**Wooden artificial leg, left, above the knee**

**Who and why**
- For people who lost a leg through the thigh and want a quiet leg that a local fitter can keep going.
- We sell through independent limb fitters, who adjust and repair it with hand tools.

**Wearer and fit**
- Wearer up to 90 kg, about 2,500 steps a day.
- Knee centre 460 mm above the bare sole; sitting bone 328 mm above the knee centre. The stump ends 220 mm below the sitting bone.
- Shoe: 265 by 95 mm inside, heel 20 mm.
- No more than 120 mm across the knee, to go under trousers.
- The wearer's hip belt clips to a ring at the outer front; two straps button on in front.
- The wearer must be able to draw out the stump sock once the stump is seated.

**Movement**
- Knee bends at least 110°.
- Under the wearer's weight on the heel, the sole comes down at least 15°. The shin rolls at least 5° forward from standing; the toes bend 25°.
- The shin must swing home by itself. The fitter sets its swing resistance with the leg assembled.

**Loads**
- Step: 2,200 N through the knee.
- Knee at either end of travel: 100 N m.
- Push at the rear brim: 310 N.
- Ball of the foot: 1,370 N.
- Pull on the hip ring: 200 N.
- A sample passes the repeated-load test of ISO 10328 before sale.

**Mass and upkeep**
- 3.0 kg without harness.
- No greasing. Sweat and damp seasons must not bind the joints.
- Knee fixings take a 1/4 inch square drive (ISO 1174).

**Business**
- 120 legs a year, each made to a wearer's measures.
- Price to the fitter: €2,400.
- We are a small wood and metal workshop. Tooling is limited to €1,500 per foot size, and two people do all bench work.

**Design reasoning**

## What a step does to this leg

Three cases size most of it.

- **Full step:** 2,200 N runs down through knee and ankle.
- **Toe-off:** 1,370 N at the ball, 73 mm ahead of the ankle axis, gives 100 N m at the ankle.
- **Knee at its stop:** 310 N at the rear brim, 323 mm above the knee axis, also gives 100 N m.

Wood swells and settles, so no bearing may depend on its width and no bolted joint on its thickness.

## Choosing the layout

| Question | Chosen | Alternative | Why it loses |
|---|---|---|---|
| What carries the load | Hollow wooden shell | Steel tube, 30 by 2 mm, in a wooden cover | Strong enough, but 370 mm of it adds 0.5 kg, and the cover is still needed |
| Swing control | Dry friction and a spring | Bought hydraulic cylinder | It takes too much of a €2,400 price |
| Ankle | One axis, two rubbers | Rigid ankle, soft heel | 15° at a heel 60 mm back needs 16 mm of squeeze, and the shin cannot roll forward |
| Toes | Sponge over a flexible strip | Pinned toe | One more bearing to wear |

The shell is lightly loaded. At mid-calf it measures about 97 by 88 mm with a 7 mm wall, and 100 N m over 38,000 mm³ is 2.6 MPa. The bored ankle tenon is weakest: 116 N m over about 12,000 mm³ is 10 MPa. Clear pine breaks above 60 MPa, so it will do. Its grain runs up the leg in every section.

The thigh is four sections, so that a cutter reaches each hollow. They join in glued rebates 8 mm long. One section is a plain ring whose height sets the thigh length. The wall stands in at the inner back to form a level seat for the sitting bone. A 25 mm hole low on the inner side lets the sock out, and drains and airs the socket.

## A knee that stays straight under weight

The middle of the brim lies 25 mm ahead of the knee axis, and the ankle lies straight below it. The line between them passes about 13 mm in front of the axis, so in standing body weight presses the knee onto its stop, without a lock. On the heel alone the load can pass behind the axis, and the stump must then hold the knee straight. The fitter must try this with each wearer between handrails and, if the knee gives, fit a front stop pad up to 1 mm thinner, which makes the knee safer but harder to bend at toe-off; more would use up the 3 mm between the knee block and the spring's stick. The leg goes home only once the knee holds.

**Bearing.** A 12 mm bolt stands still in two side straps, and the thigh turns on it in two PTFE-lined bushes 25 mm long. The step load gives 2,200 / (2 × 12 × 25) = 3.7 MPa. Bolt bending is 1,100 N × 16 mm on 168 mm³, or 105 MPa. The check arm's hub locates the thigh sideways with 0.4 mm of play each side. The bushing flanges stand 1.6 mm clear of the straps, so the block can swell.

**Stops.** A steel check arm hangs on the bolt inside the shin, with a rubber pad on each face. The pads act 37 mm from the axis, so 100 N m is 2.7 kN. Steel strikers spread this to 3.1 MPa on the pine. The same force bends the bolt between hub and bushes, harder than a step does: 1,350 N × 28 mm on 168 mm³ is 225 MPa. The bolt's temper must be set and its fatigue worked out before release. The arm's tail stands in a mortise in the solid ankle block, where the reaction is 100 / 0.264 = 380 N, and nothing presses on the thin wall of the calf. The arm sees 380 N × 134 mm on a section 6 by 17.8 mm: 160 MPa in S355. A pad 1 mm thicker moves the stop by 1.5°.

**Swing.** There is no motor; the stump drives the leg. A spring on a sliding stick pushes a crank pin behind the axis. With the knee straight it gives 105 N × 19.8 mm = 2.1 N m. It passes dead centre at 91°, so it does not kick the shin forward when the wearer sits.

A slit lining in a floating clamp grips the bolt. Five disc springs under its screw follow the wear. I estimate 0.5 to 2 N m over the setting range. The screw is reached through the knee's slot when the knee is bent. The whole knee runs dry, because grease would spoil the brake.

## An ankle bolted to wood

A T-piece in the shin and a yoke in the foot share a 10 mm pin. Two oil-filled bushes 16 mm long carry 2,200 / (2 × 10 × 16) = 6.9 MPa.

The instep rubber acts about 30 mm ahead of the axis, so toe-off puts 3.3 kN on it. Its face slopes 24°, which leaves 3.0 kN down on the foot against 1.37 kN up from the ground. The difference, 1.6 kN, tries to pull foot and shin apart.

- **In the shin:** the stem is clamped with about 5.8 kN through disc springs. That is 14 MPa under its washer. Should it slip, the head presses across the grain with 4.7 MPa, about all that pine bears, so the T-piece sits in a maple core with upright grain. About 4 kN stays on the seat at toe-off.
- **In the foot:** the yoke's bolt comes from the sole, 7 mm ahead of the axis. Its disc spring should keep 2.7 kN after the wood settles. Toe-off tips the yoke about its rear edge and takes (1.6 × 10 + 1.35 × 21) / 17 = 2.6 kN. That is too close on an estimate: a stronger spring or a bolt further forward has to be worked out.

The heel rubber is 28 mm across and 40 mm high, and its room is 42 mm across for bulging. Full travel squeezes it by more than 40%.

## Hanging it from the hip

A riveted steel Y spreads the belt's pull over the socket, and a welded stem carries the ring. In bending, 200 N × 48 mm on a weld 25 by 5 mm is 92 MPa. Filler plugs cover the rivet ends inside, away from skin and sweat.

## Making 120 a year with one mould

Every leg differs, so shapes come from machine programs. Only the forefoot gets a mould.

| Pieces | Material | Process and what it asks |
|---|---|---|
| Thigh sections, shin, ankle block | Pine | Routed; short, open hollows, but the shin's is 290 mm long and cut from both ends |
| Foot, ankle core | Maple | Routed |
| Seam keys | Beech | Routed |
| Forefoot | Sponge rubber foam | Moulded, parting on the widest line |
| Toe belting; knee facing | Fabric; leather | Cut flat; stretched wet |
| Stop pads, instep bumper | Natural rubber | Cut from sheet, constant thickness |
| Straps, plates, strikers, check arm, hip plate | Steel S355 | Laser cut, then bent, rolled, milled or drilled |
| Yoke, friction clamp | Steel S355 | Milled |
| Knee bolt, retaining screw | Stainless steel 420 | Turned |
| Ankle T-piece; stick | Steel C45 | Turned and milled; laser cut |
| Ankle pin | 42CrMo4 | Turned, hardened, ground |
| Knee bushings, swivel; crank pins | Phosphor bronze; sintered bronze | Turned |
| Cross key, ankle caps; hip stem | 11SMnPb30; S235 | Sawn or turned; bent |
| Lining; spring guide | Phenolic laminate; acetal | Turned; sawn |
| Extension spring | Spring steel | Coiled |

Bushes, disc springs, screws, rivets, studs, ring and heel rubber are bought. There are no cables or hoses.

## Putting it together and getting back in

1. Glue the thigh, rivet on the hip bracket and fit the knee bearings, using the bolt as a mandrel.
2. Glue the core into the ankle block, bolt in the T-piece, then add the shin shell, straps and check arm.
3. Build the foot, press the shin onto its rubbers and pass the ankle pin.
4. Lower the knee between the straps so that the crank pin enters the stick's fork. Pass the bolt, close it, and tighten the arm's clamp and the brake through the slot.

Removing the knee bolt frees thigh, pads and stick. Removing the ankle pin lays both ankle rubbers open.

## Check against the brief

| Target | Verdict |
|---|---|
| Knee height, seat height | Met: 460 and 328 mm |
| Stump room | Met: the hollow reaches 280 mm below the seat |
| Shoe | Met: foot 252 by 87 mm |
| Knee width, 120 mm | Met: 104 mm over the bolt heads |
| Ring, strap buttons, sock removal | Met |
| Knee bend, 110° | Met: 123° |
| Sole down 15° under weight | To be tested; I expect about 20° |
| Shin forward 5°, toes 25° | To be tested; laid out for 7° and 30° |
| Swings home | To be tested; the spring gives 2.1 N m with the knee straight but 1.7 N m at 60°, so at the tightest brake setting the shin's weight must help |
| Resistance set while assembled | Met |
| Step, stop, brim, ball and ring loads | To be tested; the metal has margin, except perhaps the knee bolt and the disc spring under the yoke's bolt; of the wood, the pine behind the strikers has least |
| ISO 10328 | To be tested |
| Mass, 3.0 kg | Missed: about 3.4 kg estimated; 0.4 kg must come out of the thigh walls, solid blocks, check arm and hip bracket before the load test, and what each can spare has to be worked out against its load; the model doesn't have these cuts yet |
| No greasing, damp | Dry or oil-filled pivots; life and swelling to be tested |
| 1/4 inch drive | Met: 6.5 mm square, but it grips over only 3.5 mm below the dished face |
| €2,400, €1,500 tooling | Not costed; served by the friction knee, routed wood and single mould; parts, mould and two people's hours for 120 legs a year must still be added up |

Three more weak spots stay open. The ankle stem's nut is reached only with thigh and check arm out; the fitters must be asked whether that suits them. The heel rubber works hard; if it tires early at 2,500 steps a day, it must be made taller. Until the yoke's ears are thickened, the ankle cap screws must stop at 2.5 N m, or they bend them, so the fitter must use a torque screwdriver.

design.py (build123d, millimetres) builds the pieces and their assembly, and ends with product, the parts list, where each made piece names the folder of its shop programs. Its other words: bodies: what moves as one, the first standing still; joins: how the copies of a body hold; joints: a tree, each at 0 in the pose drawn; holds_by: the pair that keeps a setting, or hand, or load; stops: copies that meet at the end of a range; loops: pins that close a linkage; followers: pushed along until they touch; springs: their two ends; order: each copy with the way it comes from, and how far; show: about six seconds of the product at work; stands: false if it is held, hung or bolted down; set: formed after fitting; slack: loose by nature, but captive; along: threaded on before the wire is fixed; flexes: a piece that bends as the hinge; slings: cloth or cord fast to two bodies; bends: pressed aside as the other moves; in_place: wound, tied or threaded where it sits; posed: set so for the photo, and falls to its stop; yearly: how many are made in a year; spec: the ratings, loads, sizes and flows of such a product; drives: what moves each axis. Part 1 of 2:

FILE: design.py
"""In every limb x points to the back, y to the inner side and z up the leg. Shin and thigh have their origin on the knee axis, the foot on the ankle axis."""
import math
from collections import namedtuple
from functools import cache
from itertools import accumulate

from build123d import *


# ---- Links and axes
ANKLE_HEIGHT, SHIN_LENGTH = 45, 415
SHIN_LEAN, KNEE_BEND = 30, 123
ANKLE_DOWN, ANKLE_UP, TOE_BEND = 23, 7, 30  # travel from the walking position, in which the shin stands plumb on a shoe heel of 20
OUTER, INNER = SIDES = (-1, 1)
GLUE = 0.1  # glue line and slip fit in wood
RUNNING, PRESS = 0.04, 0.04  # on the diameter of metal fits
BUSH_CHAMFER, EYE_CHAMFER, BOLT_CHAMFER, THREAD_LEAD = 0.3, 0.5, 0.8, 1
SCREW_D, SCREW_HOLE, SCREW_PILOT, PILOT_SPARE = 3, 3.2, 2, 2  # wood screws of the belting and the strikers

# ---- Carved outsides. Rows: height, front, back, widest line, half width, fullness
BALL_R, BALL_HALF, BALL_FULL = 60, 41, 2.6
BALL_ROWS = [(-BALL_R * math.cos(a), -BALL_R * math.sin(a), (BALL_R - 4) * math.sin(a), -2 * math.sin(a),
              BALL_HALF * (1 - math.cos(a) ** BALL_FULL) ** (1 / BALL_FULL), 2.1 + 0.4 * math.sin(a))
             for a in map(math.radians, (3, 8, 16, 26, 38, 50, 62))]
THIGH_ROWS = (
    *BALL_ROWS,
    (-10, -60, 48, -5, 41, 2.5),
    (20, -68, 33, -18, 42, 2.5),
    (55, -79, 18, -31, 46, 2.4),
    (100, -90, 12, -39, 52, 2.3),
    (150, -100, 17, -42, 59, 2.2),
    (200, -106, 25, -41, 67, 2.2),
    (245, -109, 33, -38, 73, 2.2),
    (288, -107, 40, -33, 76, 2.2),
    (322, -101, 56, -29, 78, 2.1),
    (375, -92, 53, -23, 79, 2.1),
    (440, -80, 46, -17, 77, 2.1))
SHIN_ROWS = (
    (-422, -48, 78, 14, 30, 2.4),
    (-397, -44, 69, 13, 30, 2.4),
    (-372, -31, 56, 12, 29, 2.3),
    (-350, -25, 49, 12, 29, 2.2),
    (-320, -23, 47, 12, 30, 2.1),
    (-290, -24, 48, 12, 32, 2.1),
    (-250, -27, 54, 13, 36, 2.1),
    (-190, -34, 63, 14, 44, 2.1),
    (-130, -40, 70, 15, 49, 2.2),
    (-90, -44, 68, 11, 49, 2.3),
    (-55, -51, 59, 5, 47, 2.5),
    (-30, -57, 50, 0, 46, 2.6),
    (5, -63, 42, -4, 46, 2.7))
# Foot rows: length, sole, top, widest line (above the floor), half width, fullness of the sole, shift to the big toe
FOOT_ROWS = (
    (-179, 19, 23, 21, 3, 2.2, 12),
    (-177, 14, 29, 20, 12, 2.2, 12),
    (-171, 10, 34, 19, 21, 2.4, 11),
    (-160, 7, 38, 17, 29, 2.7, 9),
    (-140, 2, 38, 14, 38, 3.2, 5),
    (-118, 0, 38, 12, 42, 3.8, 2),
    (-94, 0, 42, 12, 43, 4, 0),
    (-70, 1, 51, 13, 40, 3.8, 0),
    (-43, 2, 66, 15, 36, 3.6, 0),
    (-15, 2, 80, 15, 33, 3.6, 0),
    (20, 1, 72, 13, 32, 3.8, 0),
    (45, 0, 57, 10, 29, 4, 0),
    (60, 0, 43, 9, 24, 3.6, 0),
    (68, 1, 30, 9, 16, 3, 0),
    (72, 4, 19, 9, 8, 2.4, 0),
    (73, 7, 12, 9, 3, 2.2, 0))
INSTEP_FULL = 2.2

# ---- Hollows: the socket's wall is 9 to 12 and 35 under the seat, the shin's 7 and 10 at its fixings
# The socket's rows end in the shelf: how far the wall stands in to carry the seat
SOCKET_ROWS = (
    (48, -44, -36, -40, 4, 2, 0),
    (51, -54, -26, -40, 14, 2, 0),
    (60, -64, -16, -39, 26, 2.1, 0),
    (76, -72, -7, -39, 35, 2.2, 0),
    (96, -77, 0, -39, 40, 2.3, 0),
    (140, -87, 4, -42, 46, 2.2, 0),
    (200, -97, 16, -41, 58, 2.2, 0),
    (245, -99, 23, -38, 63, 2.2, 3),
    (288, -96, 29, -33, 66, 2.2, 11),
    (310, -92, 34, -30, 67, 2.1, 15),
    (340, -86, 39, -26, 67, 2.1, 6),
    (375, -81, 42, -23, 67, 2.1, 0),
    (445, -68, 47, -17, 68, 2.1, 0))
SHIN_HOLLOW_ROWS = (
    (-254, -20, 46, 13, 28.5, 2.1),
    (-190, -27, 56, 14, 37, 2.1),
    (-135, -32, 60, 15, 41, 2.2),
    (-92, -37, 60, 12, 39.5, 2.3),
    (-55, -43, 55, 6, 37.5, 2.4),
    (-30, -46, 53, 4, 36, 2.4),
    (8, -46, 53, 4, 35, 2.4))
PULL_HOLE, PULL_D = (-40, 66), 25  # low on the socket's inner side: the stump sock is drawn through it, and it vents and drains
NUT_BORE, NUT_FLOOR = 26, -368  # in the ankle block; it leads a socket wrench from the shin's top onto the stem's nut
BALL_GAP = 2  # between the ball and its cup in the shin

# ---- Brim of the socket: its height every 15 degrees about its middle, from the back toward the inner side; it is level across the wall
BRIM_X, BRIM_R, BRIM_INSIDE, BRIM_OUTSIDE = -25, 4.5, 30, 110
SEAT_R, SEAT_ANGLE, SEAT_Z = 65, 30, 328  # where the sitting bone rests
BRIM = (*[SEAT_Z] * 5,
        325, 320, 318, 320, 328,  # the crotch, which stays under the seat
        358, 399, 413, 416, 417, 417, 415, 411,  # the front
        406, 401, 395, 385, 354, 332)  # over the hip, and down to the seat
# Rim of the shin: straight in front, scooped for the thigh behind
RIM_FRONT, RIM_BACK = ((-80, -47), (0, -1)), ((11, -8), (24, -26), (40, -42), (56, -55), (80, -62))
LACE_HOLE, LACE_D = (-30, -51), 8

# ---- Glued seams, with their keys
KNEE_SEAM, RING_SEAM, SHIN_SEAM = Plane.XY.offset(96), Plane.XY.offset(140), Plane.XY.offset(-299)
SOCKET_TILT = 15
SOCKET_SEAM = Plane(Pos(-35, 0, 270) * Rot(0, SOCKET_TILT, 0))
LAP_WALL, LAP_LENGTH = 5.5, 8  # each seam of the thigh is a rebate
TENON_WALL, TENON_LENGTH = 6, 45  # the ankle block's tenon in the shin; 116 N m shears its glue by 0.9 MPa
TENON_TOP = SHIN_SEAM.origin.Z + TENON_LENGTH
KEY_LENGTH, KEY_WIDTH, KEY_DEPTH = 68, 4, 3
# Keys: seam, x, slant, depth below the skin
THIGH_KEYS = ((KNEE_SEAM, -13, 3, 0), (KNEE_SEAM, -80, -19, 0.8), (RING_SEAM, -49, 11, 0.2))
SHIN_KEYS = ((SHIN_SEAM, -5, -8, 0), (SHIN_SEAM, 34, 1, 0))
FACING_ANGLE, FACING_LENGTH, FACING_WIDTH, FACING_T, FACING_ROOM = -26, 62, 40, 1.5, 0.5

# ---- Knee bearing, from the block outward. The whole knee runs dry, so that no grease reaches its brake
BOLT_D, BUSH_D, FLANGE_D, FLANGE_T = 12, 17, 22, 1.4
BUSH_SEAT_D, BUSH_BORE = 17.25, 12.2
Bush = namedtuple("Bush", "bore outside length")
KNEE_LINER = Bush(BOLT_D, 14, 25)  # ISO 3547, lined with PTFE; one in each bushing, and 3.7 MPa on them at the rated step
PLATE_Y, PLATE_T, STRAP_Y, STRAP_T = 36, 3, 42, 4
SIDE_PLAY = 0.4  # each side of the check arm's hub, which locates the thigh; the bushings' flanges stand clear of the straps, so the wood may swell
PLATE_ANGLE, PLATE_REACH, EYE_R, PLATE_END_R = -84, 26, 12, 8.5
EYE_ROOM, PLATE_ROOM = 14, 10
PLATE_SCREWS, PLATE_SCREW_D, PLATE_SCREW_LENGTH = ((15, -4.5), (15, 4.5)), 3.5, 20
PLATE_HOLE, PLATE_PILOT, PLATE_PILOT_DEPTH = 3.7, 2.4, 19
SQUARE, SQUARE_PLAY, CROSS_KEY_D, CROSS_KEY_END = 8, 0.3, 11, 2
HEAD_D, HEAD_T, HEAD_CHAMFER, DISH_D, DISH_FLOOR_D, DISH_DEPTH = 21, 6, 0.7, 18, 12, 1
DRIVE, DRIVE_R, DRIVE_DEPTH, DRIVE_TURN = 6.5, 0.8, 4.5, 65  # 8.5 across its corners, for a 1/4 inch square drive to ISO 1174
BOLT_THREAD, BOLT_THREAD_DEPTH, RUN_OUT, RETAINER_LENGTH = 8, 16, 2.5, 12
STOP_PIN_D, STOP_PIN_LENGTH, STOP_PIN_R, STOP_PIN_ANGLE = 2, 8, 8.5, -50
STOP_PIN_HOLE = 2.3  # in the strap; the play lets the bolt follow the check arm as that springs
BOLT_LENGTH = 2 * (STRAP_Y + STRAP_T)

# ---- Side straps
STRAP_ANGLE, STRAP_LENGTH, STRAP_WIDTH, NECK_AT, BOSS_AT, BOSS_D = 7, 120, 14, 30, 66, 29
STRAP_BEND_AT, STRAP_BEND, STRAP_BEND_R, STRAP_ROOM, NECK_CUT = 20, 2, 5, 0.2, 8
STRAP_RIVETS = (58, 74, 116)
RIVET_D, RIVET_HOLE, RIVET_HEAD, RIVET_GRIP, RIVET_TAIL = 4, 4.1, 7, 11, 0.9  # filed flush outside
BURR_D, BURR_T = 15, 1.2  # backing washer

# ---- Check arm in the ball's slot: u runs along the arm, v to its front
SLOT_WIDTH, SLOT_R, SLOT_APEX, SLOT_FRONT, SLOT_BACK = 28, 8.2, -14, 80, 72
ARM_ANGLE, ARM_T, ARM_WIDTH, HUB_R, LUG_HALF, LUG_TOP, ARM_SCREW_Z, SLIT = 37, 8, 20, 10, 8, 14.5, 10.5, 2
SEAT_FROM, SEAT_TO, SEAT_V, SEAT_T, PAD_T = 22, 52, 15, 3, 5
STOP_U, STOP_V = (SEAT_FROM + SEAT_TO) / 2, SEAT_V + PAD_T
STRIKER_LENGTH, STRIKER_T, STRIKER_ROOM, STRIKER_SCREW_LENGTH, STRIKER_SINK = 34, 3, 0.2, 12, 0.3
STRIKER_FROM, STRIKER_TO = (STOP_U + s * (STRIKER_LENGTH / 2 + STRIKER_ROOM) for s in (-1, 1))
STRIKER_PILOT_DEPTH = STRIKER_SCREW_LENGTH - STRIKER_T + PILOT_SPARE
TAIL_X, TAIL_T, TAIL_LENGTH, TAIL_DEPTH, TAIL_CHAMFER, MORTISE_DEPTH, MORTISE_R = 26, 10, 24, 20, 1.5, 21, 3.2
TAIL_END = TENON_TOP - TAIL_DEPTH
ARM_THREAD, ARM_HOLE = 4, 4.5
RELIEF_FROM, RELIEF, RELIEF_BOSS_D = -56, 2, 16  # below its pads the arm stands back from the stick's spring, but for a boss under the swivel

# ---- Swing brake: disc springs draw a lined clamp round the bolt, beside the check arm's hub
# The clamp floats, so it bears none of the wearer's weight; a pilot keeps it in line for the bolt, and a pin in its tail keeps it from turning
LINING_D, LINING_LENGTH, LINING_FLANGE_T, PILOT_D, PILOT_LENGTH = 14, 6.3, 1, 13.6, 1.5
CLAMP_T, CLAMP_D, CLAMP_LUG, CLAMP_HALF, CLAMP_SCREW_X, CLAMP_TAIL, CLAMP_TAIL_WIDTH, CLAMP_ANGLE = 8, 17.5, 17.5, 7.5, 13, 23, 13, 128
LINING_BORE = BOLT_D - RUNNING - 0.02  # it springs over the bolt, and beds all round
CLAMP_Y = ARM_T / 2 + SIDE_PLAY + LINING_FLANGE_T
KNEE_BUSH_LENGTH, SHORT_BUSH_LENGTH = (PLATE_Y + PLATE_T - y for y in (ARM_T / 2 + SIDE_PLAY, CLAMP_Y + CLAMP_T))
CLAMP_THREAD, CLAMP_HOLE = 3, 3.4
Disc = namedtuple("Disc", "outside bore t high")  # a disc spring to DIN 2093, and how high it stands as pressed
BRAKE_DISC, BRAKE_DISCS = Disc(8, 3.2, 0.5, 0.65), 5  # 0.7 high when free; 55 to 220 N give 0.5 to 2 N m

# ---- Extension stick: a spring pushes it up against a pin behind the knee axis
# It holds the straight knee on its stop with 2.1 N m, and is on dead centre at 91 degrees, where the wearer sits
CRANK_R, CRANK_ANGLE, CRANK_D, CRANK_LENGTH, GROOVE_D, GROOVE_WIDTH, CRANK_HEAD = 20, 100, 8, 26, 6, 3, 2
STICK_Y, STICK_T, STICK_WIDTH, STICK_LENGTH, STICK_PIN_AT, STICK_PIN_LENGTH = 12, 2.5, 7, 193, 188, 14
FORK_WIDTH, FORK_DEPTH, FORK_FLARE, FORK_PLAY, SHOULDER_AT = 15, 7, 2.5, 0.2, 63
SHOULDER_WIDTH = 10  # shank and shoulder stay clear of ball and striker as the front pad gives
TANG_WIDTH, GUIDE_D, GUIDE_WALL, GUIDE_PLAY = 5.7, 9.5, 1.6, 1  # an acetal tube on the stick's tang guides the spring, which bows 0.5 at most, and slides in the swivel
CAP_WASHER_BORE, CAP_WASHER_D, CAP_WASHER_T = 6.4, 17, 3  # the spring's upper seat, to DIN 7349
GUIDE_LENGTH = STICK_LENGTH - SHOULDER_AT - CAP_WASHER_T - GUIDE_PLAY
SWIVEL_AT, SWIVEL_D, SWIVEL_LENGTH, SWIVEL_FLAT, SWIVEL_BORE = (28, -172), 18, 16, 5, 9.8
JOURNAL_D, JOURNAL_PLAY, SWIVEL_BOSS_D, SWIVEL_THREAD_DEPTH, SWIVEL_SCREW_LENGTH = 8, 0.2, 22, 8, 8
SWIVEL_LINER = Bush(JOURNAL_D, 10, ARM_T)  # ISO 3547, lined with PTFE
SPRING_D, SPRING_WIRE, SPRING_COILS, SPRING_FREE = 14.5, 2, 32, 145  # 105 N with the knee straight, 161 N on dead centre

# ---- Ankle: slopes of the parting faces, up toward the toes
HEEL_SLOPE, INSTEP_SLOPE, BLOCK_SLOPE, ANKLE_GAP, ANKLE_NOTCH_D, FOOT_EDGE_R = 25, 24, 54, 1.5, 22, 1.5
CAP_D, CAP_T, CAP_HOLE, CAP_CHAMFER = 20, 3, 5.3, 0.8
ANKLE_PIN_D, BARREL_R, BARREL_LENGTH, BUSH_SPAN = 10, 10, 33, 33.6  # the bushes keep their end play when the caps have drawn the yoke's ears in
ANKLE_BUSH = Bush(ANKLE_PIN_D, 14, 16)  # ISO 2795, sintered and filled with oil; two, whose ends take the side thrust
T_SEAT, T_STEM_D, T_STEM_TOP, T_THREAD, STEM_ROOM = 14, 10, 71, 20, 0.5
# The T-piece is clamped along the grain of a maple core, with 14 MPa under its washer. At toe-off 4.1 kN stay on its seat:
# they hold 1.6 kN of shear against 1.4, and 41 N m of tilt against 19; the core's cheeks alone would bear the shear with 4.7 MPa
CORE_FRONT, CORE_BACK, CORE_WIDTH, CORE_FRONT_R, CORE_BACK_R, CORE_FOOT = -21, 15, 40, 14, 6.2, 4.5
CORE_TOP = SHIN_LENGTH + NUT_FLOOR
YOKE_GAP, YOKE_WIDTH, YOKE_FLOOR, YOKE_BASE, YOKE_FRONT, YOKE_R = 34, 48, -11.5, -21, -18, 4
ANKLE_PIN_LENGTH, CAP_THREAD, CAP_THREAD_DEPTH, CAP_SCREW_LENGTH = YOKE_WIDTH - 0.4, 5, 10, 10
FOOT_BOLT_X, FOOT_BOLT_D, FOOT_BOLT_LENGTH = -7, 10, 25  # ahead of the axis, where toe-off lifts the yoke; 2.6 kN keep it down
SOLE_WASHER_D, SOLE_WASHER_T, STEM_WASHER_T, SOLE_RECESS_D, SOLE_RECESS_Z = 37, 3, 4, 38, -31.5
SOLE_DISC = Disc(34, 12.3, 1.5, 1.8)  # 2.7 high when free; 3.4 kN, and 2.7 kN when the wood has settled by 0.25
STEM_DISC, STEM_NESTS, STEM_NESTED = Disc(25, 12.2, 1.5, 1.65), 2, 2  # 2.05 high when free; 2.9 kN each, and 5.8 kN nested in twos
# The heel bumper stands plumb in the walking position. It gives 19 N m at 10 degrees, 33 at 15 and 69 at 23; the wearer's weight on the heel alone is 53 N m
BUMPER_D, HEEL_HEIGHT, HEEL_AT, HEEL_TOP, HEEL_PRESS, HEEL_SEAT, HEEL_BULGE_D = 28, 40, 39, 19, 1, 2, 41
HEEL_ROOM_D, HEEL_ROOM_AT, HEEL_ROOM_R = 42, 41, 5  # room to swing and to bulge
INSTEP_FROM, INSTEP_TO, INSTEP_WIDTH, INSTEP_R = 19, 43, 41, 17
INSTEP_HEIGHT, INSTEP_ROOM, INSTEP_ROOM_FROM = 15, 3, 8  # room to bulge, open to the yoke's pocket behind

# ---- Forefoot: the seam (x, height), and the belting that is its hinge
TOE_SEAM, TOE_SEAM_R = ((-95, 46), (-90, 26), (-73, 6)), 11
TOE_AXIS_X, BELT_X, BELT_LENGTH, BELT_WIDTH, BELT_R, BELT_Z, BELT_T = -80, -77, 74, 50, 8, 1.5, 3
BELT_SCREWS, BELT_SCREW_LENGTH, BELT_ROOM = ((-52, -15), (-52, 0), (-52, 15)), 16, 0.3

# ---- Hip bracket: a Y rolled to the socket, and a stem welded to its root
HIP = Plane(Pos(-55, -68, 393.6) * Rot(0, 0, -33) * Rot(86, 0, 0) * Rot(0, 0, -8))
HIP_R, HIP_T, HIP_TIP_R, HIP_EDGE_R = 69, 5, 4, 1.2
HIP_ROOM = 1.2  # round the Y, in the shallow bed that it lies in
HIP_TIPS, HIP_CROTCH = ((-38, -68), (51, -50)), (-1, -12)
HIP_FLANKS = ((-16, -4), (21, -11))
HIP_RIVETS = ((-1, 1), (-16, -26), (-28, -50), (20, -22), (37, -38))  # at the root, in the front prong and in the rear one
ROOT_AT, ROOT_ANGLE, ROOT_WIDTH = 13, -19, 25
STEM_D, STEM_FLAT, STEM_RISE, STEM_TWIST, STEM_R, STEM_BEND, STEM_END, STEM_NOSE_R = 13, 5, 21, 46, 23, 80, 36, 5
STEM_FLAT_T, STEM_FLAT_WIDTH, STEM_BLEND = 0.4 * STEM_D, 1.96 * STEM_D, 1.2 * STEM_D
EYE_BACK, EYE_D, EYE_TURN = 12, 4.5, 170
RING_D, RING_WIRE, RING_SWING = 27, 2, 36
HARNESS_STUDS = ((281, 18), (374, -12))  # height, y
STUD_GRIP, BURR_SEAT_D, BURR_SEAT_R, BURR_SEAT_DEPTH = 6.5, 17.6, 3, 9  # the washers in the socket lie sunk on flat seats, and plugs cover the peened ends by 2 or more


# ---- Places
def way(angle):
    """The direction that lies angle degrees behind straight down."""
    return Vector(math.sin(math.radians(angle)), 0, -math.cos(math.radians(angle)))


def side_plane(side, y, angle=90):
    """A plane that looks outward on that side of the leg, its x along way(angle)."""
    return Plane((0, side * y, 0), x_dir=way(angle), z_dir=(0, side, 0))


def on_arm(u, v):
    return way(ARM_ANGLE) * u + way(ARM_ANGLE - 90) * v


def slope_plane(slope, x=0, z=0):
    """A parting face through the ankle axis, moved x along itself and z off itself."""
    return Plane(Rot(0, slope, 0) * Pos(x, 0, z))


def on_skin(skin, inside, outward):
    """The tangent plane where a ray from inside leaves the skin, its x up the leg."""
    point, normal = max(skin.find_intersection_points(Axis(inside, outward)), key=lambda hit: hit[0].dot(Vector(outward)))
    return Plane(point, x_dir=Vector(0, 0, 1) - normal * normal.Z, z_dir=normal)


def key_seats(skin, keys, *seams):
    """The floors of the key slots that cross these seams."""
    return [Plane(on_skin(skin, (x, 0, seam.origin.Z), (0, OUTER, 0)).location * Rot(0, 0, -slant) * Pos(0, 0, -KEY_DEPTH - sunk))
            for seam, x, slant, sunk in keys if seam in seams]


def strap_bed(side):
    """The plane of the wood under a strap's long leg, x measured from the pivot."""
    return Plane(side_plane(side, STRAP_Y, STRAP_ANGLE).location * STRAP_LEG)


def hip_rivet(x, y):
    """A rivet's head on the rolled Y, in the Y's own axes."""
    return Plane(Pos(0, y, -HIP_R) * Rot(0, math.degrees(math.asin(x / HIP_R)), 0) * Pos(0, 0, HIP_R + HIP_T))


def hip_burr_seats():
    return [Plane(HIP.location * hip_rivet(*rivet).offset(-RIVET_GRIP).location) for rivet in HIP_RIVETS]


def stud_seats():
    return [on_skin(limb(THIGH_ROWS), (0, y, z), (-1, 0, 0)) for z, y in HARNESS_STUDS]


def stud_burr_seats():
    return [seat.offset(-STUD_GRIP) for seat in stud_seats()]


STRAP_LEG = Pos(STRAP_BEND_AT, 0, 0) * Rot(0, -STRAP_BEND, 0) * Pos(-STRAP_BEND_AT, 0, 0)
FACING = Plane((0, 0, 0), x_dir=way(FACING_ANGLE + 90), z_dir=way(FACING_ANGLE))
# The walls of the slot lie on the pads: one with the knee straight, the other with it folded
STRAIGHT_WALL = Plane(on_arm(0, STOP_V), x_dir=way(ARM_ANGLE), z_dir=way(ARM_ANGLE + 90))
FOLDED_WALL = Plane(way(ARM_ANGLE + KNEE_BEND + 90) * STOP_V, x_dir=way(ARM_ANGLE + KNEE_BEND), z_dir=way(ARM_ANGLE + KNEE_BEND - 90))
PAD_SEATS = [Plane(on_arm(STOP_U, s * SEAT_V), x_dir=way(ARM_ANGLE), z_dir=on_arm(0, s)) for s in (1, -1)]
SLOT_WALLS = ((STRAIGHT_WALL, SLOT_FRONT, SLOT_FRONT), (FOLDED_WALL, SLOT_BACK, STRIKER_TO))  # and where wall and striker's seat end
STRIKER_SEATS = [Plane(wall.location * Pos(STOP_U, 0, -STRIKER_T)) for wall in (STRAIGHT_WALL, FOLDED_WALL)]
CRANK = Plane(way(CRANK_ANGLE) * CRANK_R + Vector(0, OUTER * (STICK_Y - GROOVE_WIDTH / 2 - CRANK_HEAD), 0), z_dir=(0, OUTER, 0))
ANCHOR = Plane(way(CLAMP_ANGLE - 90) * CRANK_R + Vector(0, INNER * (CLAMP_Y + CLAMP_T / 4), 0), z_dir=(0, INNER, 0))
# From the swivel to the crank pin, as the folded knee sets them
STICK_SPAN = way(CRANK_ANGLE - KNEE_BEND) * CRANK_R - Vector(SWIVEL_AT[0], 0, SWIVEL_AT[1])
SPRING_FITTED = STICK_SPAN.length - SHOULDER_AT - CAP_WASHER_T - SWIVEL_FLAT
SWIVEL_SEAT = Plane((SWIVEL_FLAT, 0, STICK_Y - (ARM_T + JOURNAL_PLAY) / 2), z_dir=(1, 0, 0))
GUIDE_PIN = Plane((GUIDE_D / 2, 0, STICK_LENGTH - STICK_PIN_AT), z_dir=(1, 0, 0))
CLAMP_SCREW = Plane((CLAMP_SCREW_X, CLAMP_HALF, CLAMP_T / 2), z_dir=(0, 1, 0))
ARM_SCREW = Plane((-LUG_HALF, 0, ARM_SCREW_Z), z_dir=(-1, 0, 0))
ANKLE = Pos(0, 0, -SHIN_LENGTH)
HEEL_PAD = slope_plane(SHIN_LEAN - ANKLE_DOWN, HEEL_AT, HEEL_TOP + HEEL_PRESS - HEEL_HEIGHT)
HEEL_CEILING = slope_plane(SHIN_LEAN, HEEL_AT, HEEL_TOP)  # in the foot's axes, with the sole fully down
INSTEP_PAD = slope_plane(BLOCK_SLOPE - ANKLE_DOWN, 0, ANKLE_GAP / 2 - INSTEP_HEIGHT)
SOLE_SEAT = Plane((FOOT_BOLT_X, 0, SOLE_RECESS_Z), x_dir=(1, 0, 0), z_dir=(0, 0, -1))
BELT = Plane.XY.offset(BELT_Z - ANKLE_HEIGHT)
ROOT = Rot(0, 0, ROOT_ANGLE) * Pos(0, ROOT_AT, 0)
# The stem starts along its z, and bends toward its x
STEM = ROOT * Pos(0, 0.2, STEM_FLAT_T / 2) * Rot(-90, 0, 0) * Rot(0, 0, STEM_TWIST)
STEM_TIP = Pos(STEM_R, 0, STEM_RISE) * Rot(0, STEM_BEND, 0) * Pos(-STEM_R, 0, STEM_END)
STEM_EYE = STEM_TIP * Pos(0, 0, -EYE_BACK) * Rot(0, 0, EYE_TURN) * Rot(0, 90, 0)
UP = (Align.CENTER, Align.CENTER, Align.MIN)
DOWN = (Align.CENTER, Align.CENTER, Align.MAX)


# ---- Carved bodies
def evened(rows, count=36):
    """Rows at even steps, on curves that pass through the given ones and never overshoot them."""
    steps = [math.hypot(b[0] - a[0], max(abs(b[i] - a[i]) for i in (1, 2, 4))) for a, b in zip(rows, rows[1:])]
    rates = [[(v - u) / h for u, v in zip(a, b)] for a, b, h in zip(rows, rows[1:], steps)]
    slopes = [rates[0], *([2 * p * q / (p + q) if p * q > 0 else 0 for p, q in zip(a, b)] for a, b in zip(rates, rates[1:])), rates[-1]]
    starts = [0, *accumulate(steps)]
    for i in range(count):
        s = i * starts[-1] / (count - 1)
        k = max(j for j in range(len(steps)) if starts[j] <= s)
        t, h = (s - starts[k]) / steps[k], steps[k]
        yield [(1 + 2 * t) * (1 - t) ** 2 * a + t * (1 - t) ** 2 * h * p + t * t * (3 - 2 * t) * b + t * t * (t - 1) * h * q
               for a, b, p, q in zip(rows[k], rows[k + 1], slopes[k], slopes[k + 1])]


def oval(low, high, widest, half, full, full_high=None):
    """Points round a section from low to high; fullness 2 is an ellipse, 4 nearly square."""
    for a in (math.radians(45 + 15 * k) for k in range(24)):
        c, s = math.cos(a), math.sin(a)
        reach, n = (high - widest, full_high or full) if c > 0 else (widest - low, full)
        r = (abs(c) ** n + abs(s) ** n) ** (-1 / n)
        yield widest + reach * r * c, half * r * s


def hoop(points):
    points = [Vector(p) for p in points]
    return Wire([Edge.make_spline(points, periodic=True, parameters=list(range(len(points) + 1)))])


@cache
def limb(rows):
    return Solid.make_loft([hoop((x, y, z) for x, y in oval(*sizes)) for z, *sizes in evened(rows)])


@cache
def stump_room():
    """The hollow of the socket. Its inner back wall rises upright to the seat, and flares into it."""
    def section(z, front, back, widest, half, full, shelf):
        for x, y in oval(front, back, widest, half, full):
            spoke = Vector(x - widest, y).normalized()
            yield Vector(x, y, z) - spoke * shelf * max(spoke.dot(Vector(1, 0).rotate(Axis.Z, SEAT_ANGLE)), 0) ** 2
    return Solid.make_loft([hoop(section(*row)) for row in evened(SOCKET_ROWS)])


@cache
def foot_skin():
    return Solid.make_loft([hoop((x, y + shift, z - ANKLE_HEIGHT) for z, y in oval(*sizes, INSTEP_FULL)) for x, *sizes, shift in evened(FOOT_ROWS)])


@cache
def shin_hollow():
    """The room in the shin, with a flat land for the rivets behind each strap."""
    with BuildPart() as room:
        add(limb(SHIN_HOLLOW_ROWS))
        for side in SIDES:
            split(bisect_by=strap_bed(side).offset(STRAP_T - RIVET_GRIP), keep=Keep.BOTTOM)
    return room.part


def round_brim(radius, angle, z):
    return Vector(BRIM_X, 0, z) + Vector(radius, 0).rotate(Axis.Z, angle)


def above_brim():
    rails = [hoop(round_brim(radius, 360 * k / len(BRIM), z) for k, z in enumerate(BRIM)).edge() for radius in (BRIM_INSIDE, BRIM_OUTSIDE)]
    return Solid.extrude(Face.make_surface_from_curves(*rails), (0, 0, 150))


def brim_of(socket):
    """The face that runs all round the top."""
    return socket.faces().sort_by(lambda face: face.distance_to(round_brim(SEAT_R, SEAT_ANGLE, SEAT_Z)))[0]


def brim_edges(socket):
    """Its inner and outer edges, without the line at the back on which it closes."""
    return brim_of(socket).edges().sort_by_distance(round_brim(SEAT_R, 0, SEAT_Z))[1:]


def lap_outline(skin, seam, inset):
    """The rebate of a seam, inset from the skin."""
    edge = skin.intersect(seam).faces()[0].outer_wire()
    places = [(edge @ (k / 24), seam.z_dir.cross(edge % (k / 24))) for k in range(24)]
    inward = math.copysign(inset, places[0][1].dot(places[12][0] - places[0][0]))
    return Face(hoop(point + normal * inward for point, normal in places))


def section_of(skin, hollow, lower=None, upper=None, wall=LAP_WALL, lap=LAP_LENGTH):
    """A length of hollow limb, with a rebate at its lower seam and a spigot at its upper one."""
    with BuildPart() as part:
        add(skin)
        if lower:
            split(bisect_by=lower, keep=Keep.TOP)
            extrude(lap_outline(skin, lower, wall - GLUE), lap + GLUE, dir=lower.z_dir, mode=Mode.SUBTRACT)
        if upper:
            split(bisect_by=upper, keep=Keep.BOTTOM)
            extrude(lap_outline(skin, upper, wall), lap, dir=upper.z_dir)
        add(hollow, mode=Mode.SUBTRACT)
    return part.part


# ---- Shared outlines
def link(r0, r1, length):
    """Two circles on the x axis and their tangents."""
    lean = math.asin((r0 - r1) / length)
    s, c = math.sin(lean), math.cos(lean)
    with BuildSketch() as outline:
        with BuildLine():
            ThreePointArc((r0 * s, r0 * c), (-r0, 0), (r0 * s, -r0 * c))
            Line((r0 * s, -r0 * c), (length + r1 * s, -r1 * c))
            ThreePointArc((length + r1 * s, -r1 * c), (length + r1, 0), (length + r1 * s, r1 * c))
            Line((length + r1 * s, r1 * c), (r0 * s, r0 * c))
        make_face()
    return outline.sketch


def strap_neck(room=0):
    return link(EYE_R + room, STRAP_WIDTH / 2 + room, NECK_AT)


def strap_outline(room=0):
    with BuildSketch() as outline:
        add(strap_neck(room))
        with Locations((STRAP_LENGTH / 2, 0)):
            SlotCenterToCenter(STRAP_LENGTH, STRAP_WIDTH + 2 * room)
        with Locations((BOSS_AT, 0)):
            Circle(BOSS_D / 2 + room)
        fillet([v for v in outline.vertices() if abs(v.X - BOSS_AT) < BOSS_D / 2], 2 - room)
    return outline.sketch


def key_outline(room=0):
    with BuildSketch() as outline:
        SlotOverall(KEY_LENGTH + room, KEY_WIDTH + room)
    return outline.sketch


def slot_outline(start, end):
    with BuildSketch() as outline:
        with Locations(((start + end) / 2, 0)):
            RectangleRounded(end - start, SLOT_WIDTH, SLOT_R)
    return outline.sketch


def belt_outline(room=0):
    with BuildSketch() as outline:
        with Locations((BELT_X, 0)):
            RectangleRounded(BELT_LENGTH + 2 * room, BELT_WIDTH + 2 * room, BELT_R + room)
    return outline.sketch


def behind_toes():
    """The side view of all that lies behind the forefoot's seam."""
    seam = [(x, z - ANKLE_HEIGHT) for x, z in TOE_SEAM]
    with BuildSketch(Plane.XZ) as outline:
        with BuildLine():
            ThreePointArc(*seam)
            Polyline(seam[-1], (seam[-1][0], -70), (100, -70), (100, 60), (seam[0][0], 60), seam[0])
        make_face()
        fillet(outline.vertices().sort_by_distance(seam[-1])[0], TOE_SEAM_R)
    return outline.sketch


def vee(front, back, lift, open_to):
    """The side view of all that lies above (open_to = 1) or below (-1) two slopes that meet at the ankle axis."""
    ends = [(-100, lift + 100 * math.tan(math.radians(front))), (0, lift), (100, lift - 100 * math.tan(math.radians(back)))]
    with BuildSketch(Plane.XZ) as outline:
        Polygon(*[*ends, (100, 100 * open_to), (-100, 100 * open_to)][::open_to], align=None)
    return outline.sketch


def burr_dish():
    """The dish in the socket's wall for a rivet's washer, which lies on z = 0."""
    with BuildPart() as dish:
        Cone(BURR_SEAT_D / 2 + BURR_SEAT_DEPTH, BURR_SEAT_D / 2, BURR_SEAT_DEPTH, align=DOWN)
        fillet(dish.edges().sort_by(Axis.Z)[-1], BURR_SEAT_R)
    return dish.part


def burr_hole():
    with BuildPart() as hole:
        add(burr_dish())
        Cylinder(RIVET_HOLE / 2, RIVET_GRIP, align=UP)
    return hole.part


def square(play=0):
    with BuildSketch() as outline:
        RectangleRounded(SQUARE - play, SQUARE - play, 0.5)
    return outline.sketch


def drive_outline():
    with BuildSketch() as outline:
        RectangleRounded(DRIVE, DRIVE, DRIVE_R, rotation=DRIVE_TURN)
    return outline.sketch


def pivot_head():
    """The dished head of the knee bolt and of its screw, with a square socket; it stands on z = 0."""
    with BuildPart() as head:
        Cylinder(HEAD_D / 2, HEAD_T, align=UP)
        chamfer(head.edges().sort_by(Axis.Z)[-1], HEAD_CHAMFER)
        with Locations((0, 0, HEAD_T)):
            Cone(DISH_FLOOR_D / 2, DISH_D / 2, DISH_DEPTH, align=DOWN, mode=Mode.SUBTRACT)
        extrude(Plane.XY.offset(HEAD_T) * drive_outline(), -DRIVE_DEPTH, mode=Mode.SUBTRACT)
    return head.part


# In every section of thigh and shin the grain runs up the leg
def hip_recess_outline():
    with BuildSketch() as outline:
        add(hip_outline())
        with Locations(ROOT):  # it runs out at the brim, under the stem
            Rectangle(ROOT_WIDTH, STEM_D, align=(Align.CENTER, Align.MIN))
        offset(amount=HIP_ROOM)
    return outline.sketch


def hip_recess():
    """The bed of the hip bracket, whose floor has the curve that the Y is rolled to."""
    with BuildPart() as recess:
        extrude(hip_recess_outline(), HIP_R / 2, both=True)
        with Locations((0, 0, -HIP_R)):
            Cylinder(HIP_R, 4 * HIP_R, rotation=(90, 0, 0), mode=Mode.SUBTRACT)
    return recess.part


def make_socket_top():
    with BuildPart() as top:
        add(section_of(limb(THIGH_ROWS), stump_room(), lower=SOCKET_SEAM))
        add(above_brim(), mode=Mode.SUBTRACT)
        fillet(brim_edges(top.part), BRIM_R)
        add(HIP.location * hip_recess(), mode=Mode.SUBTRACT)
        with Locations(*hip_burr_seats(), stud_burr_seats()[1]):
            add(burr_hole(), mode=Mode.SUBTRACT)
    return top.part


def make_socket_middle():
    with BuildPart() as middle:
        add(section_of(limb(THIGH_ROWS), stump_room(), RING_SEAM, SOCKET_SEAM))
        for seat in key_seats(limb(THIGH_ROWS), THIGH_KEYS, RING_SEAM):
            extrude(seat * key_outline(GLUE), 10, mode=Mode.SUBTRACT)
        with Locations(stud_burr_seats()[0]):
            add(burr_hole(), mode=Mode.SUBTRACT)
    return middle.part


def make_thigh_ring():
    """The ring that sets the thigh to its wearer's length."""
    with BuildPart() as ring:
        add(section_of(limb(THIGH_ROWS), stump_room(), KNEE_SEAM, RING_SEAM))
        for seat in key_seats(limb(THIGH_ROWS), THIGH_KEYS, KNEE_SEAM, RING_SEAM):
            extrude(seat * key_outline(GLUE), 10, mode=Mode.SUBTRACT)
    return ring.part


@cache
def under_facing():
    return limb(THIGH_ROWS).scale(1 - FACING_T / BALL_R, about=(0, 0, 0))


def facing_recess():
    with BuildPart() as recess:
        with BuildSketch(FACING.offset(BALL_R / 2)):
            RectangleRounded(FACING_LENGTH + 2 * FACING_ROOM, FACING_WIDTH + 2 * FACING_ROOM, FACING_T / 2)
        extrude(amount=BALL_R)
        add(under_facing(), mode=Mode.SUBTRACT)
    return recess.part


def make_knee_block():
    with BuildPart() as block:
        add(section_of(limb(THIGH_ROWS), stump_room(), upper=KNEE_SEAM))
        add(facing_recess(), mode=Mode.SUBTRACT)
        for seat in key_seats(limb(THIGH_ROWS), THIGH_KEYS, KNEE_SEAM):
            extrude(seat * key_outline(GLUE), 10, mode=Mode.SUBTRACT)
        # slot for the check arm, with a seat for a striker in each wall
        for wall, end, seat_end in SLOT_WALLS:
            extrude(wall * slot_outline(SLOT_APEX, end), 90, mode=Mode.SUBTRACT)
            extrude(wall.offset(-STRIKER_T) * slot_outline(STRIKER_FROM, seat_end), STRIKER_T, mode=Mode.SUBTRACT)
        with Locations(*STRIKER_SEATS):
            Cylinder(SCREW_PILOT / 2, STRIKER_PILOT_DEPTH, align=DOWN, mode=Mode.SUBTRACT)
        for side in SIDES:
            floor = side_plane(side, PLATE_Y, PLATE_ANGLE)
            extrude(floor * link(EYE_ROOM, PLATE_ROOM, PLATE_REACH), 15, mode=Mode.SUBTRACT)
            with Locations(floor), Locations(*PLATE_SCREWS):
                Cylinder(PLATE_PILOT / 2, PLATE_PILOT_DEPTH, align=DOWN, mode=Mode.SUBTRACT)
        with Locations(side_plane(INNER, 0, PLATE_ANGLE)):
            Cylinder(BUSH_SEAT_D / 2, 100, mode=Mode.SUBTRACT)
            with Locations((PLATE_REACH, 0)):
                Cylinder(CROSS_KEY_D / 2 + GLUE, 100, mode=Mode.SUBTRACT)
        with Locations(CRANK, ANCHOR):
            Cylinder(CRANK_D / 2, BALL_HALF, align=UP, mode=Mode.SUBTRACT)
        with Locations(Plane.XZ), Locations(PULL_HOLE):
            Cylinder(PULL_D / 2, BALL_R, align=DOWN, mode=Mode.SUBTRACT)
    return block.part


def ball_cup():
    """The room in which the ball turns."""
    angles = [math.radians(a) for a in range(-80, 81, 10)]
    reach = [(abs(math.cos(a)) ** BALL_FULL + abs(math.sin(a)) ** BALL_FULL) ** (-1 / BALL_FULL) for a in angles]
    points = [((BALL_R + BALL_GAP) * r * math.cos(a), (BALL_HALF + BALL_GAP) * r * math.sin(a)) for a, r in zip(angles, reach)]
    with BuildPart() as cup:
        with BuildSketch(Plane((0, 0, 0), x_dir=(0, 0, 1), z_dir=(-1, 0, 0))):
            with BuildLine():
                Spline(*points)
                Polyline(points[-1], (0, points[-1][1]), (0, points[0][1]), points[0])
            make_face()
        revolve(axis=Axis.Y)
    return cup.part


def above_rim():
    """The side view of all that lies above the shin's rim."""
    with BuildSketch(Plane.XZ) as outline:
        with BuildLine():
            Spline(*RIM_BACK)
            Polyline(RIM_BACK[-1], (80, 20), (-80, 20), *RIM_FRONT, RIM_BACK[0])
        make_face()
        Circle(EYE_ROOM)
    return outline.sketch


def make_shin_shell():
    with BuildPart() as shell:
        add(section_of(limb(SHIN_ROWS), shin_hollow(), lower=SHIN_SEAM, wall=TENON_WALL, lap=TENON_LENGTH))
        extrude(above_rim(), 60, both=True, mode=Mode.SUBTRACT)
        add(ball_cup(), mode=Mode.SUBTRACT)
        for side in SIDES:
            bed = strap_bed(side)
            extrude(bed * strap_outline(STRAP_ROOM), 10, mode=Mode.SUBTRACT)
            extrude(bed * strap_neck(STRAP_ROOM), -NECK_CUT, mode=Mode.SUBTRACT)
            with Locations(bed), Locations(*[(x, 0) for x in STRAP_RIVETS]):
                Cylinder(RIVET_HOLE / 2, RIVET_GRIP, align=DOWN, mode=Mode.SUBTRACT)
        with Locations(Plane.XZ), Locations(LACE_HOLE):
            Cylinder(LACE_D / 2, 120, mode=Mode.SUBTRACT)
        for seat in key_seats(limb(SHIN_ROWS), SHIN_KEYS, SHIN_SEAM):
            extrude(seat * key_outline(GLUE), 10, mode=Mode.SUBTRACT)
    return shell.part


def mortise_outline():
    """For the check arm's tail, which bears on its front and back only."""
    with BuildSketch() as outline:
        with Locations((TAIL_X, 0)):
            RectangleRounded(TAIL_T + 2 * GLUE, ARM_WIDTH + 2 * MORTISE_R, MORTISE_R)
    return outline.sketch


def below_block():
    return vee(BLOCK_SLOPE - SHIN_LEAN, HEEL_SLOPE - SHIN_LEAN, ANKLE_GAP / 2, -1)


def core_outline(room=0):
    with BuildSketch() as outline:
        with Locations(((CORE_FRONT + CORE_BACK) / 2, 0)):
            Rectangle(CORE_BACK - CORE_FRONT + 2 * room, CORE_WIDTH + 2 * room)
        fillet(outline.vertices().group_by(Axis.X)[0], CORE_FRONT_R + room)
        fillet(outline.vertices().group_by(Axis.X)[-1], CORE_BACK_R + room)
    return outline.sketch


def yoke_outline(room=0):
    with BuildSketch() as outline:
        with Locations(((YOKE_FRONT + BARREL_R) / 2, 0)):
            RectangleRounded(BARREL_R - YOKE_FRONT + 2 * room, YOKE_WIDTH + 2 * room, YOKE_R)
    return outline.sketch


def instep_outline(back=INSTEP_FROM, back_r=2, room=0):
    """Round in front like the instep, and straight behind; x is measured from the ankle axis."""
    with BuildSketch() as outline:
        with Locations((-back, 0)):
            Rectangle(INSTEP_TO + room - back, INSTEP_WIDTH + 2 * room, align=(Align.MAX, Align.CENTER))
        fillet(outline.vertices().group_by(Axis.X)[0], INSTEP_R + room)
        fillet(outline.vertices().group_by(Axis.X)[-1], back_r)
    return outline.sketch


def instep_pocket():
    return instep_outline(INSTEP_ROOM_FROM, 2 * YOKE_R, INSTEP_ROOM)


def parting_edges(wood, ankle=(0, 0, 0)):
    """Where the ankle's two parting faces meet the skin."""
    faces = wood.faces().filter_by(GeomType.PLANE).sort_by_distance(ankle)[:2]
    return [edge for face in faces for edge in face.edges() if edge.geom_type != GeomType.LINE]


@cache
def ankle_blank():
    """The shin's outside as carved, down to the ankle's parting faces."""
    with BuildPart() as blank:
        add(limb(SHIN_ROWS))
        extrude(ANKLE * below_block(), 50, both=True, mode=Mode.SUBTRACT)
        fillet(parting_edges(blank.part, ANKLE.position), FOOT_EDGE_R)
    return blank.part


def heel_room():
    with BuildPart() as room:
        with Locations((HEEL_ROOM_AT, 0, HEEL_TOP)):
            Cylinder(HEEL_ROOM_D / 2, HEEL_TOP, align=DOWN)
        fillet(room.edges().sort_by(Axis.Z)[-1], HEEL_ROOM_R)
    return room.part


def make_ankle_block():
    with BuildPart() as block:
        bore = Solid.make_cylinder(NUT_BORE / 2, -NUT_FLOOR, Plane.XY.offset(NUT_FLOOR))
        add(section_of(ankle_blank(), bore, upper=SHIN_SEAM, wall=TENON_WALL, lap=TENON_LENGTH))
        extrude(Plane.XY.offset(TENON_TOP) * mortise_outline(), -MORTISE_DEPTH, mode=Mode.SUBTRACT)
        extrude(ANKLE * core_outline(GLUE), CORE_TOP, mode=Mode.SUBTRACT)
        with Locations(ANKLE):
            Cylinder(ANKLE_NOTCH_D / 2, 100, rotation=(90, 0, 0), mode=Mode.SUBTRACT)
            add(heel_room(), mode=Mode.SUBTRACT)
        for seat in key_seats(limb(SHIN_ROWS), SHIN_KEYS, SHIN_SEAM):
            extrude(seat * key_outline(GLUE), 10, mode=Mode.SUBTRACT)
    return block.part


def make_ankle_core():
    """Its grain runs up the leg, so the T-piece's seat and washer lie on end grain, which neither beds in nor shrinks; its cheeks keep the head from turning."""
    with BuildPart() as core:
        extrude(Plane.XY.offset(CORE_FOOT) * core_outline(), CORE_TOP - CORE_FOOT)
        extrude(below_block(), CORE_WIDTH, both=True, mode=Mode.SUBTRACT)
        Box(2 * (BARREL_R + GLUE), 2 * CORE_WIDTH, T_SEAT, align=UP, mode=Mode.SUBTRACT)
        Hole(T_STEM_D / 2 + GLUE)
    return core.part


@cache
def foot_blank():
    """The wooden foot as carved, before its pockets."""
    with BuildPart() as blank:
        add(foot_skin())
        extrude(vee(INSTEP_SLOPE, HEEL_SLOPE, -ANKLE_GAP / 2, 1), 60, both=True, mode=Mode.SUBTRACT)
        fillet(parting_edges(blank.part), FOOT_EDGE_R)
        extrude(behind_toes(), 60, both=True, mode=Mode.INTERSECT)
    return blank.part


def make_foot():
    with BuildPart() as foot:
        add(foot_blank())
        Cylinder(ANKLE_NOTCH_D / 2, 100, rotation=(90, 0, 0), mode=Mode.SUBTRACT)
        extrude(Plane.XY.offset(YOKE_BASE) * yoke_outline(GLUE), 40, mode=Mode.SUBTRACT)
        with Locations(SOLE_SEAT):
            Cylinder((FOOT_BOLT_D + STEM_ROOM) / 2, YOKE_BASE - SOLE_RECESS_Z, align=DOWN, mode=Mode.SUBTRACT)
            Cylinder(SOLE_RECESS_D / 2, 20, align=UP, mode=Mode.SUBTRACT)
        with Locations(HEEL_PAD):
            Cylinder(BUMPER_D / 2, HEEL_SEAT, align=UP, mode=Mode.SUBTRACT)
        with Locations(HEEL_PAD.offset(HEEL_SEAT)):
            Cylinder(HEEL_ROOM_D / 2, 20, align=UP, mode=Mode.SUBTRACT)
        extrude(INSTEP_PAD * instep_pocket(), 20, mode=Mode.SUBTRACT)
        extrude(BELT.offset(BELT_T) * belt_outline(BELT_ROOM), -10, mode=Mode.SUBTRACT)
        with Locations(BELT), Locations(*BELT_SCREWS):
            Cylinder(SCREW_PILOT / 2, BELT_SCREW_LENGTH + PILOT_SPARE, align=UP, mode=Mode.SUBTRACT)
    return foot.part


def make_seam_key():
    with BuildPart() as key:
        extrude(key_outline(), KEY_DEPTH)
    return key.part


# ---- Rubber, leather and canvas
def make_forefoot():
    with BuildPart() as toes:
        add(foot_skin())
        extrude(behind_toes(), 60, both=True, mode=Mode.SUBTRACT)
        extrude(BELT.offset(BELT_T) * belt_outline(BELT_ROOM), -10, mode=Mode.SUBTRACT)
    return toes.part


def make_toe_belting():
    with BuildPart() as belt:
        with BuildSketch():
            add(belt_outline())
            with Locations(*BELT_SCREWS):
                Circle(SCREW_HOLE / 2, mode=Mode.SUBTRACT)
        extrude(amount=BELT_T)
    return belt.part

def make_knee_facing():
    """The leather that takes the wear where the wearer kneels."""
    with BuildPart() as facing:
        with Locations((0, 0, BALL_R / 2)):
            Box(FACING_LENGTH, FACING_WIDTH, BALL_R, align=UP)
        add(FACING.location.inverse() * limb(THIGH_ROWS), mode=Mode.INTERSECT)
        add(FACING.location.inverse() * under_facing(), mode=Mode.SUBTRACT)
    return facing.part


def make_stop_pad():
    """80 Shore A; 100 N m squeezes it by 15%. The fitter sets the knee's stability by the front pad's thickness, 1.5 degrees a millimetre."""
    with BuildPart() as pad:
        with BuildSketch():
            RectangleRounded(SEAT_TO - SEAT_FROM, ARM_WIDTH, 1)
        extrude(amount=PAD_T)
    return pad.part


def make_instep_bumper():
    """80 Shore A; the ankle block meets it squarely in the walking position, and 100 N m squeezes it by a quarter."""
    with BuildPart() as bumper:
        extrude(instep_outline(), INSTEP_HEIGHT)
    return bumper.part


# ---- Knee metalwork
def make_side_strap():
    with BuildPart() as strap:
        with BuildSketch(Plane.XZ):
            with BuildLine():
                reach = STRAP_LENGTH + STRAP_WIDTH
                FilletPolyline((-2 * EYE_R, 0), (STRAP_BEND_AT, 0), (reach, (reach - STRAP_BEND_AT) * math.tan(math.radians(STRAP_BEND))), radius=STRAP_BEND_R + STRAP_T)
                offset(amount=STRAP_T, side=Side.LEFT)
            make_face()
        extrude(amount=BOSS_D, both=True)
        extrude(strap_outline(), 20, both=True, mode=Mode.INTERSECT)
        with Locations(Plane.XY.offset(STRAP_T), Plane.YX):
            CounterSinkHole(BOLT_D / 2, BOLT_D / 2 + EYE_CHAMFER, STRAP_T, counter_sink_angle=90)
        with PolarLocations(STOP_PIN_R, 1, STOP_PIN_ANGLE):
            Hole(STOP_PIN_HOLE / 2)
        with Locations(STRAP_LEG), Locations(*[(x, 0, STRAP_T) for x in STRAP_RIVETS]):
            CounterSinkHole(RIVET_HOLE / 2, RIVET_HEAD / 2, counter_sink_angle=90)
    return strap.part


def make_thigh_plate():
    with BuildPart() as plate:
        with BuildSketch():
            add(link(EYE_R, PLATE_END_R, PLATE_REACH))
            Circle(BUSH_D / 2, mode=Mode.SUBTRACT)
            with Locations((PLATE_REACH, 0)):
                add(square(), mode=Mode.SUBTRACT)
        extrude(amount=PLATE_T)
        with Locations(*[(x, y, PLATE_T) for x, y in PLATE_SCREWS]):
            CounterSinkHole(PLATE_HOLE / 2, PLATE_SCREW_D, counter_sink_angle=90)
    return plate.part


def make_cross_key():
    """Lies through the block; its square ends keep both plates from turning."""
    with BuildPart() as key:
        Cylinder(CROSS_KEY_D / 2, 2 * (PLATE_Y + CROSS_KEY_END))
        with BuildSketch(Plane.XY.offset(PLATE_Y), Plane.YX.offset(PLATE_Y)):
            Circle(CROSS_KEY_D)
            add(square(SQUARE_PLAY), mode=Mode.SUBTRACT)
        extrude(amount=CROSS_KEY_END, mode=Mode.SUBTRACT)
    return key.part


def make_striker():
    """Spreads a stop pad's blow over the wall of the slot; its screw lies sunk, clear of the pad."""
    with BuildPart() as striker:
        with BuildSketch():
            RectangleRounded(STRIKER_LENGTH, SLOT_WIDTH - 2 * STRIKER_ROOM, SLOT_R - STRIKER_ROOM)
        extrude(amount=STRIKER_T)
        with Locations((0, 0, STRIKER_T)):
            CounterSinkHole(SCREW_HOLE / 2, SCREW_D + STRIKER_SINK, counter_sink_angle=90)
    return striker.part


def flanged_bush(outside, length, flange_d, flange_t, bore=BUSH_BORE, liner=None):
    """For the knee bolt, with play for solder or glue; the flange stands on z = 0, and a liner goes in from there."""
    with BuildPart() as bush:
        Cylinder(flange_d / 2, flange_t, align=UP)
        Cylinder((outside - RUNNING) / 2, length, align=DOWN)
        Hole(bore / 2)
        if liner:
            with Locations((0, 0, flange_t)):
                Hole(liner.outside / 2, liner.length)
        ends = bush.edges().filter_by(GeomType.CIRCLE).group_by(Axis.Z)
        chamfer([*ends[0], ends[-1].sort_by(SortBy.RADIUS)[0]], BUSH_CHAMFER)
    return bush.part


def make_knee_bushing():
    return flanged_bush(BUSH_D, KNEE_BUSH_LENGTH, FLANGE_D, FLANGE_T, liner=KNEE_LINER)


def make_short_bushing():
    """On the inner side; its end is the pilot of the brake's clamp."""
    with BuildPart() as bush:
        add(flanged_bush(BUSH_D, SHORT_BUSH_LENGTH + PILOT_LENGTH, FLANGE_D, FLANGE_T, liner=KNEE_LINER))
        with BuildSketch(Plane.XY.offset(-SHORT_BUSH_LENGTH)):
            Circle(BUSH_D)
            Circle(PILOT_D / 2, mode=Mode.SUBTRACT)
        extrude(amount=-PILOT_LENGTH, mode=Mode.SUBTRACT)
    return bush.part


def make_friction_lining():
    """Its flange takes the side thrust of the check arm's hub."""
    with BuildPart() as lining:
        add(flanged_bush(LINING_D, LINING_LENGTH, CLAMP_D, LINING_FLANGE_T, LINING_BORE))
        Box(CLAMP_D, SLIT, 3 * LINING_LENGTH, align=(Align.MIN, Align.CENTER, Align.CENTER), mode=Mode.SUBTRACT)
    return lining.part


def clamp_outline():
    """The ring, its lugs along x and its forked tail along y."""
    with BuildSketch() as outline:
        Circle(CLAMP_D / 2)
        Rectangle(CLAMP_LUG, 2 * CLAMP_HALF, align=(Align.MIN, Align.CENTER))
        Rectangle(CLAMP_TAIL_WIDTH, CLAMP_TAIL, align=(Align.CENTER, Align.MIN))
        fillet([v for v in outline.vertices() if abs(v.Y) > 1], 2.2)
        with Locations((0, CLAMP_TAIL)):
            SlotCenterToCenter(2 * (CLAMP_TAIL - CRANK_R) + 1, CRANK_D, rotation=90, mode=Mode.SUBTRACT)
    return outline.sketch


def make_friction_clamp():
    with BuildPart() as clamp:
        extrude(clamp_outline(), CLAMP_T)
        Hole(LINING_D / 2)
        Box(CLAMP_LUG, SLIT, 3 * CLAMP_T, align=(Align.MIN, Align.CENTER, Align.CENTER), mode=Mode.SUBTRACT)
        with Locations(CLAMP_SCREW):  # tapped in the far lug
            Cylinder(CLAMP_THREAD / 2, 2 * CLAMP_HALF, align=DOWN, mode=Mode.SUBTRACT)
            Cylinder(CLAMP_HOLE / 2, CLAMP_HALF, align=DOWN, mode=Mode.SUBTRACT)
    return clamp.part


def make_knee_bolt():
    with BuildPart() as bolt:
        Cylinder((BOLT_D - RUNNING) / 2, BOLT_LENGTH, align=DOWN)
        chamfer(bolt.edges().sort_by(Axis.Z)[0], BOLT_CHAMFER)
        add(pivot_head())
        with PolarLocations(STOP_PIN_R, 1, STOP_PIN_ANGLE):
            Hole(STOP_PIN_D / 2)
        with Locations(Plane.YX.offset(BOLT_LENGTH)):  # M8, counterbored over the screw's run-out
            CounterBoreHole(BOLT_THREAD / 2, (BOLT_THREAD + STEM_ROOM) / 2, RUN_OUT, BOLT_THREAD_DEPTH)
    return bolt.part


def make_retaining_screw():
    with BuildPart() as screw:
        Cylinder(BOLT_THREAD / 2, RETAINER_LENGTH, align=DOWN)
        chamfer(screw.edges().sort_by(Axis.Z)[0], THREAD_LEAD)
        add(pivot_head())
    return screw.part


def arm_outline():
    """The check arm from the side: hub, pad seats, a tapered beam with the swivel's boss, and the tail."""
    def flat(u, v):
        return on_arm(u, v).X, on_arm(u, v).Z
    front, back = TAIL_X - TAIL_T / 2, TAIL_X + TAIL_T / 2
    with BuildSketch() as outline:
        Polygon(flat(0, HUB_R), flat(SEAT_FROM, SEAT_V), flat(SEAT_TO, SEAT_V), (front, TAIL_END + TAIL_LENGTH), (front, TAIL_END), (back, TAIL_END),
                (back, TAIL_END + TAIL_LENGTH), flat(SEAT_TO, -SEAT_V), flat(SEAT_FROM, -SEAT_V), flat(0, -HUB_R), align=None)
        Circle(HUB_R)
        Rectangle(2 * LUG_HALF, LUG_TOP, align=(Align.CENTER, Align.MIN))
        with Locations(SWIVEL_AT):
            Circle(SWIVEL_BOSS_D / 2)
        fillet([v for v in outline.vertices() if 1 < abs(v.Y - SWIVEL_AT[1]) < SWIVEL_BOSS_D / 2], 8)
        fillet(outline.vertices().group_by(Axis.Y)[-1], 1.5)
        chamfer(outline.vertices().group_by(Axis.Y)[0], TAIL_CHAMFER)
    return outline.sketch


def relief_outline():
    with BuildSketch() as outline:
        with Locations((TAIL_X, RELIEF_FROM)):
            Rectangle(2 * TAIL_X, RELIEF_FROM - TAIL_END - TAIL_LENGTH, align=(Align.CENTER, Align.MAX))
        with Locations(SWIVEL_AT):
            Circle(RELIEF_BOSS_D / 2, mode=Mode.SUBTRACT)
    return outline.sketch


def make_check_arm():
    """Hangs on the knee bolt; its tail stands free in the ankle block, so that its hub finds the bolt and the shin's thin wall bears none of the blow."""
    with BuildPart() as arm:
        extrude(Plane.XZ * arm_outline(), ARM_T / 2, both=True)
        extrude(Plane.XZ.offset(ARM_T / 2) * relief_outline(), -RELIEF, mode=Mode.SUBTRACT)
        with Locations(*PAD_SEATS):
            Box(SEAT_TO - SEAT_FROM, ARM_WIDTH, SEAT_T, align=DOWN)
        with BuildSketch(Plane.XZ):
            add(arm_outline())
            with Locations((TAIL_X, TAIL_END)):
                Rectangle(2 * TAIL_T, 2 * TAIL_LENGTH, mode=Mode.INTERSECT)
        extrude(amount=ARM_WIDTH / 2, both=True)
        with Locations(*[side_plane(side, ARM_T / 2) for side in SIDES]):
            CounterSinkHole(BOLT_D / 2, BOLT_D / 2 + BOLT_CHAMFER, ARM_T, counter_sink_angle=90)
        with Locations(Plane.XZ), Locations(SWIVEL_AT):
            Hole(SWIVEL_LINER.outside / 2)
        Box(SLIT, ARM_WIDTH, LUG_TOP, align=UP, mode=Mode.SUBTRACT)
        with Locations(ARM_SCREW):  # tapped in the far lug
            Cylinder(ARM_THREAD / 2, 2 * LUG_HALF, align=DOWN, mode=Mode.SUBTRACT)
            Cylinder(ARM_HOLE / 2, LUG_HALF, align=DOWN, mode=Mode.SUBTRACT)
    return arm.part


def make_crank_pin():
    """Its groove keeps the stick's fork beside the pads; its head stands on z = 0. A second, turned end for end, anchors the brake's clamp."""
    with BuildPart() as pin:
        Cylinder((CRANK_D - GLUE) / 2, CRANK_LENGTH, align=UP)
        chamfer(pin.edges().filter_by(GeomType.CIRCLE), EYE_CHAMFER)
        with BuildSketch(Plane.XY.offset(CRANK_HEAD)):
            Circle(CRANK_D)
            Circle(GROOVE_D / 2, mode=Mode.SUBTRACT)
        extrude(amount=GROOVE_WIDTH, mode=Mode.SUBTRACT)
    return pin.part
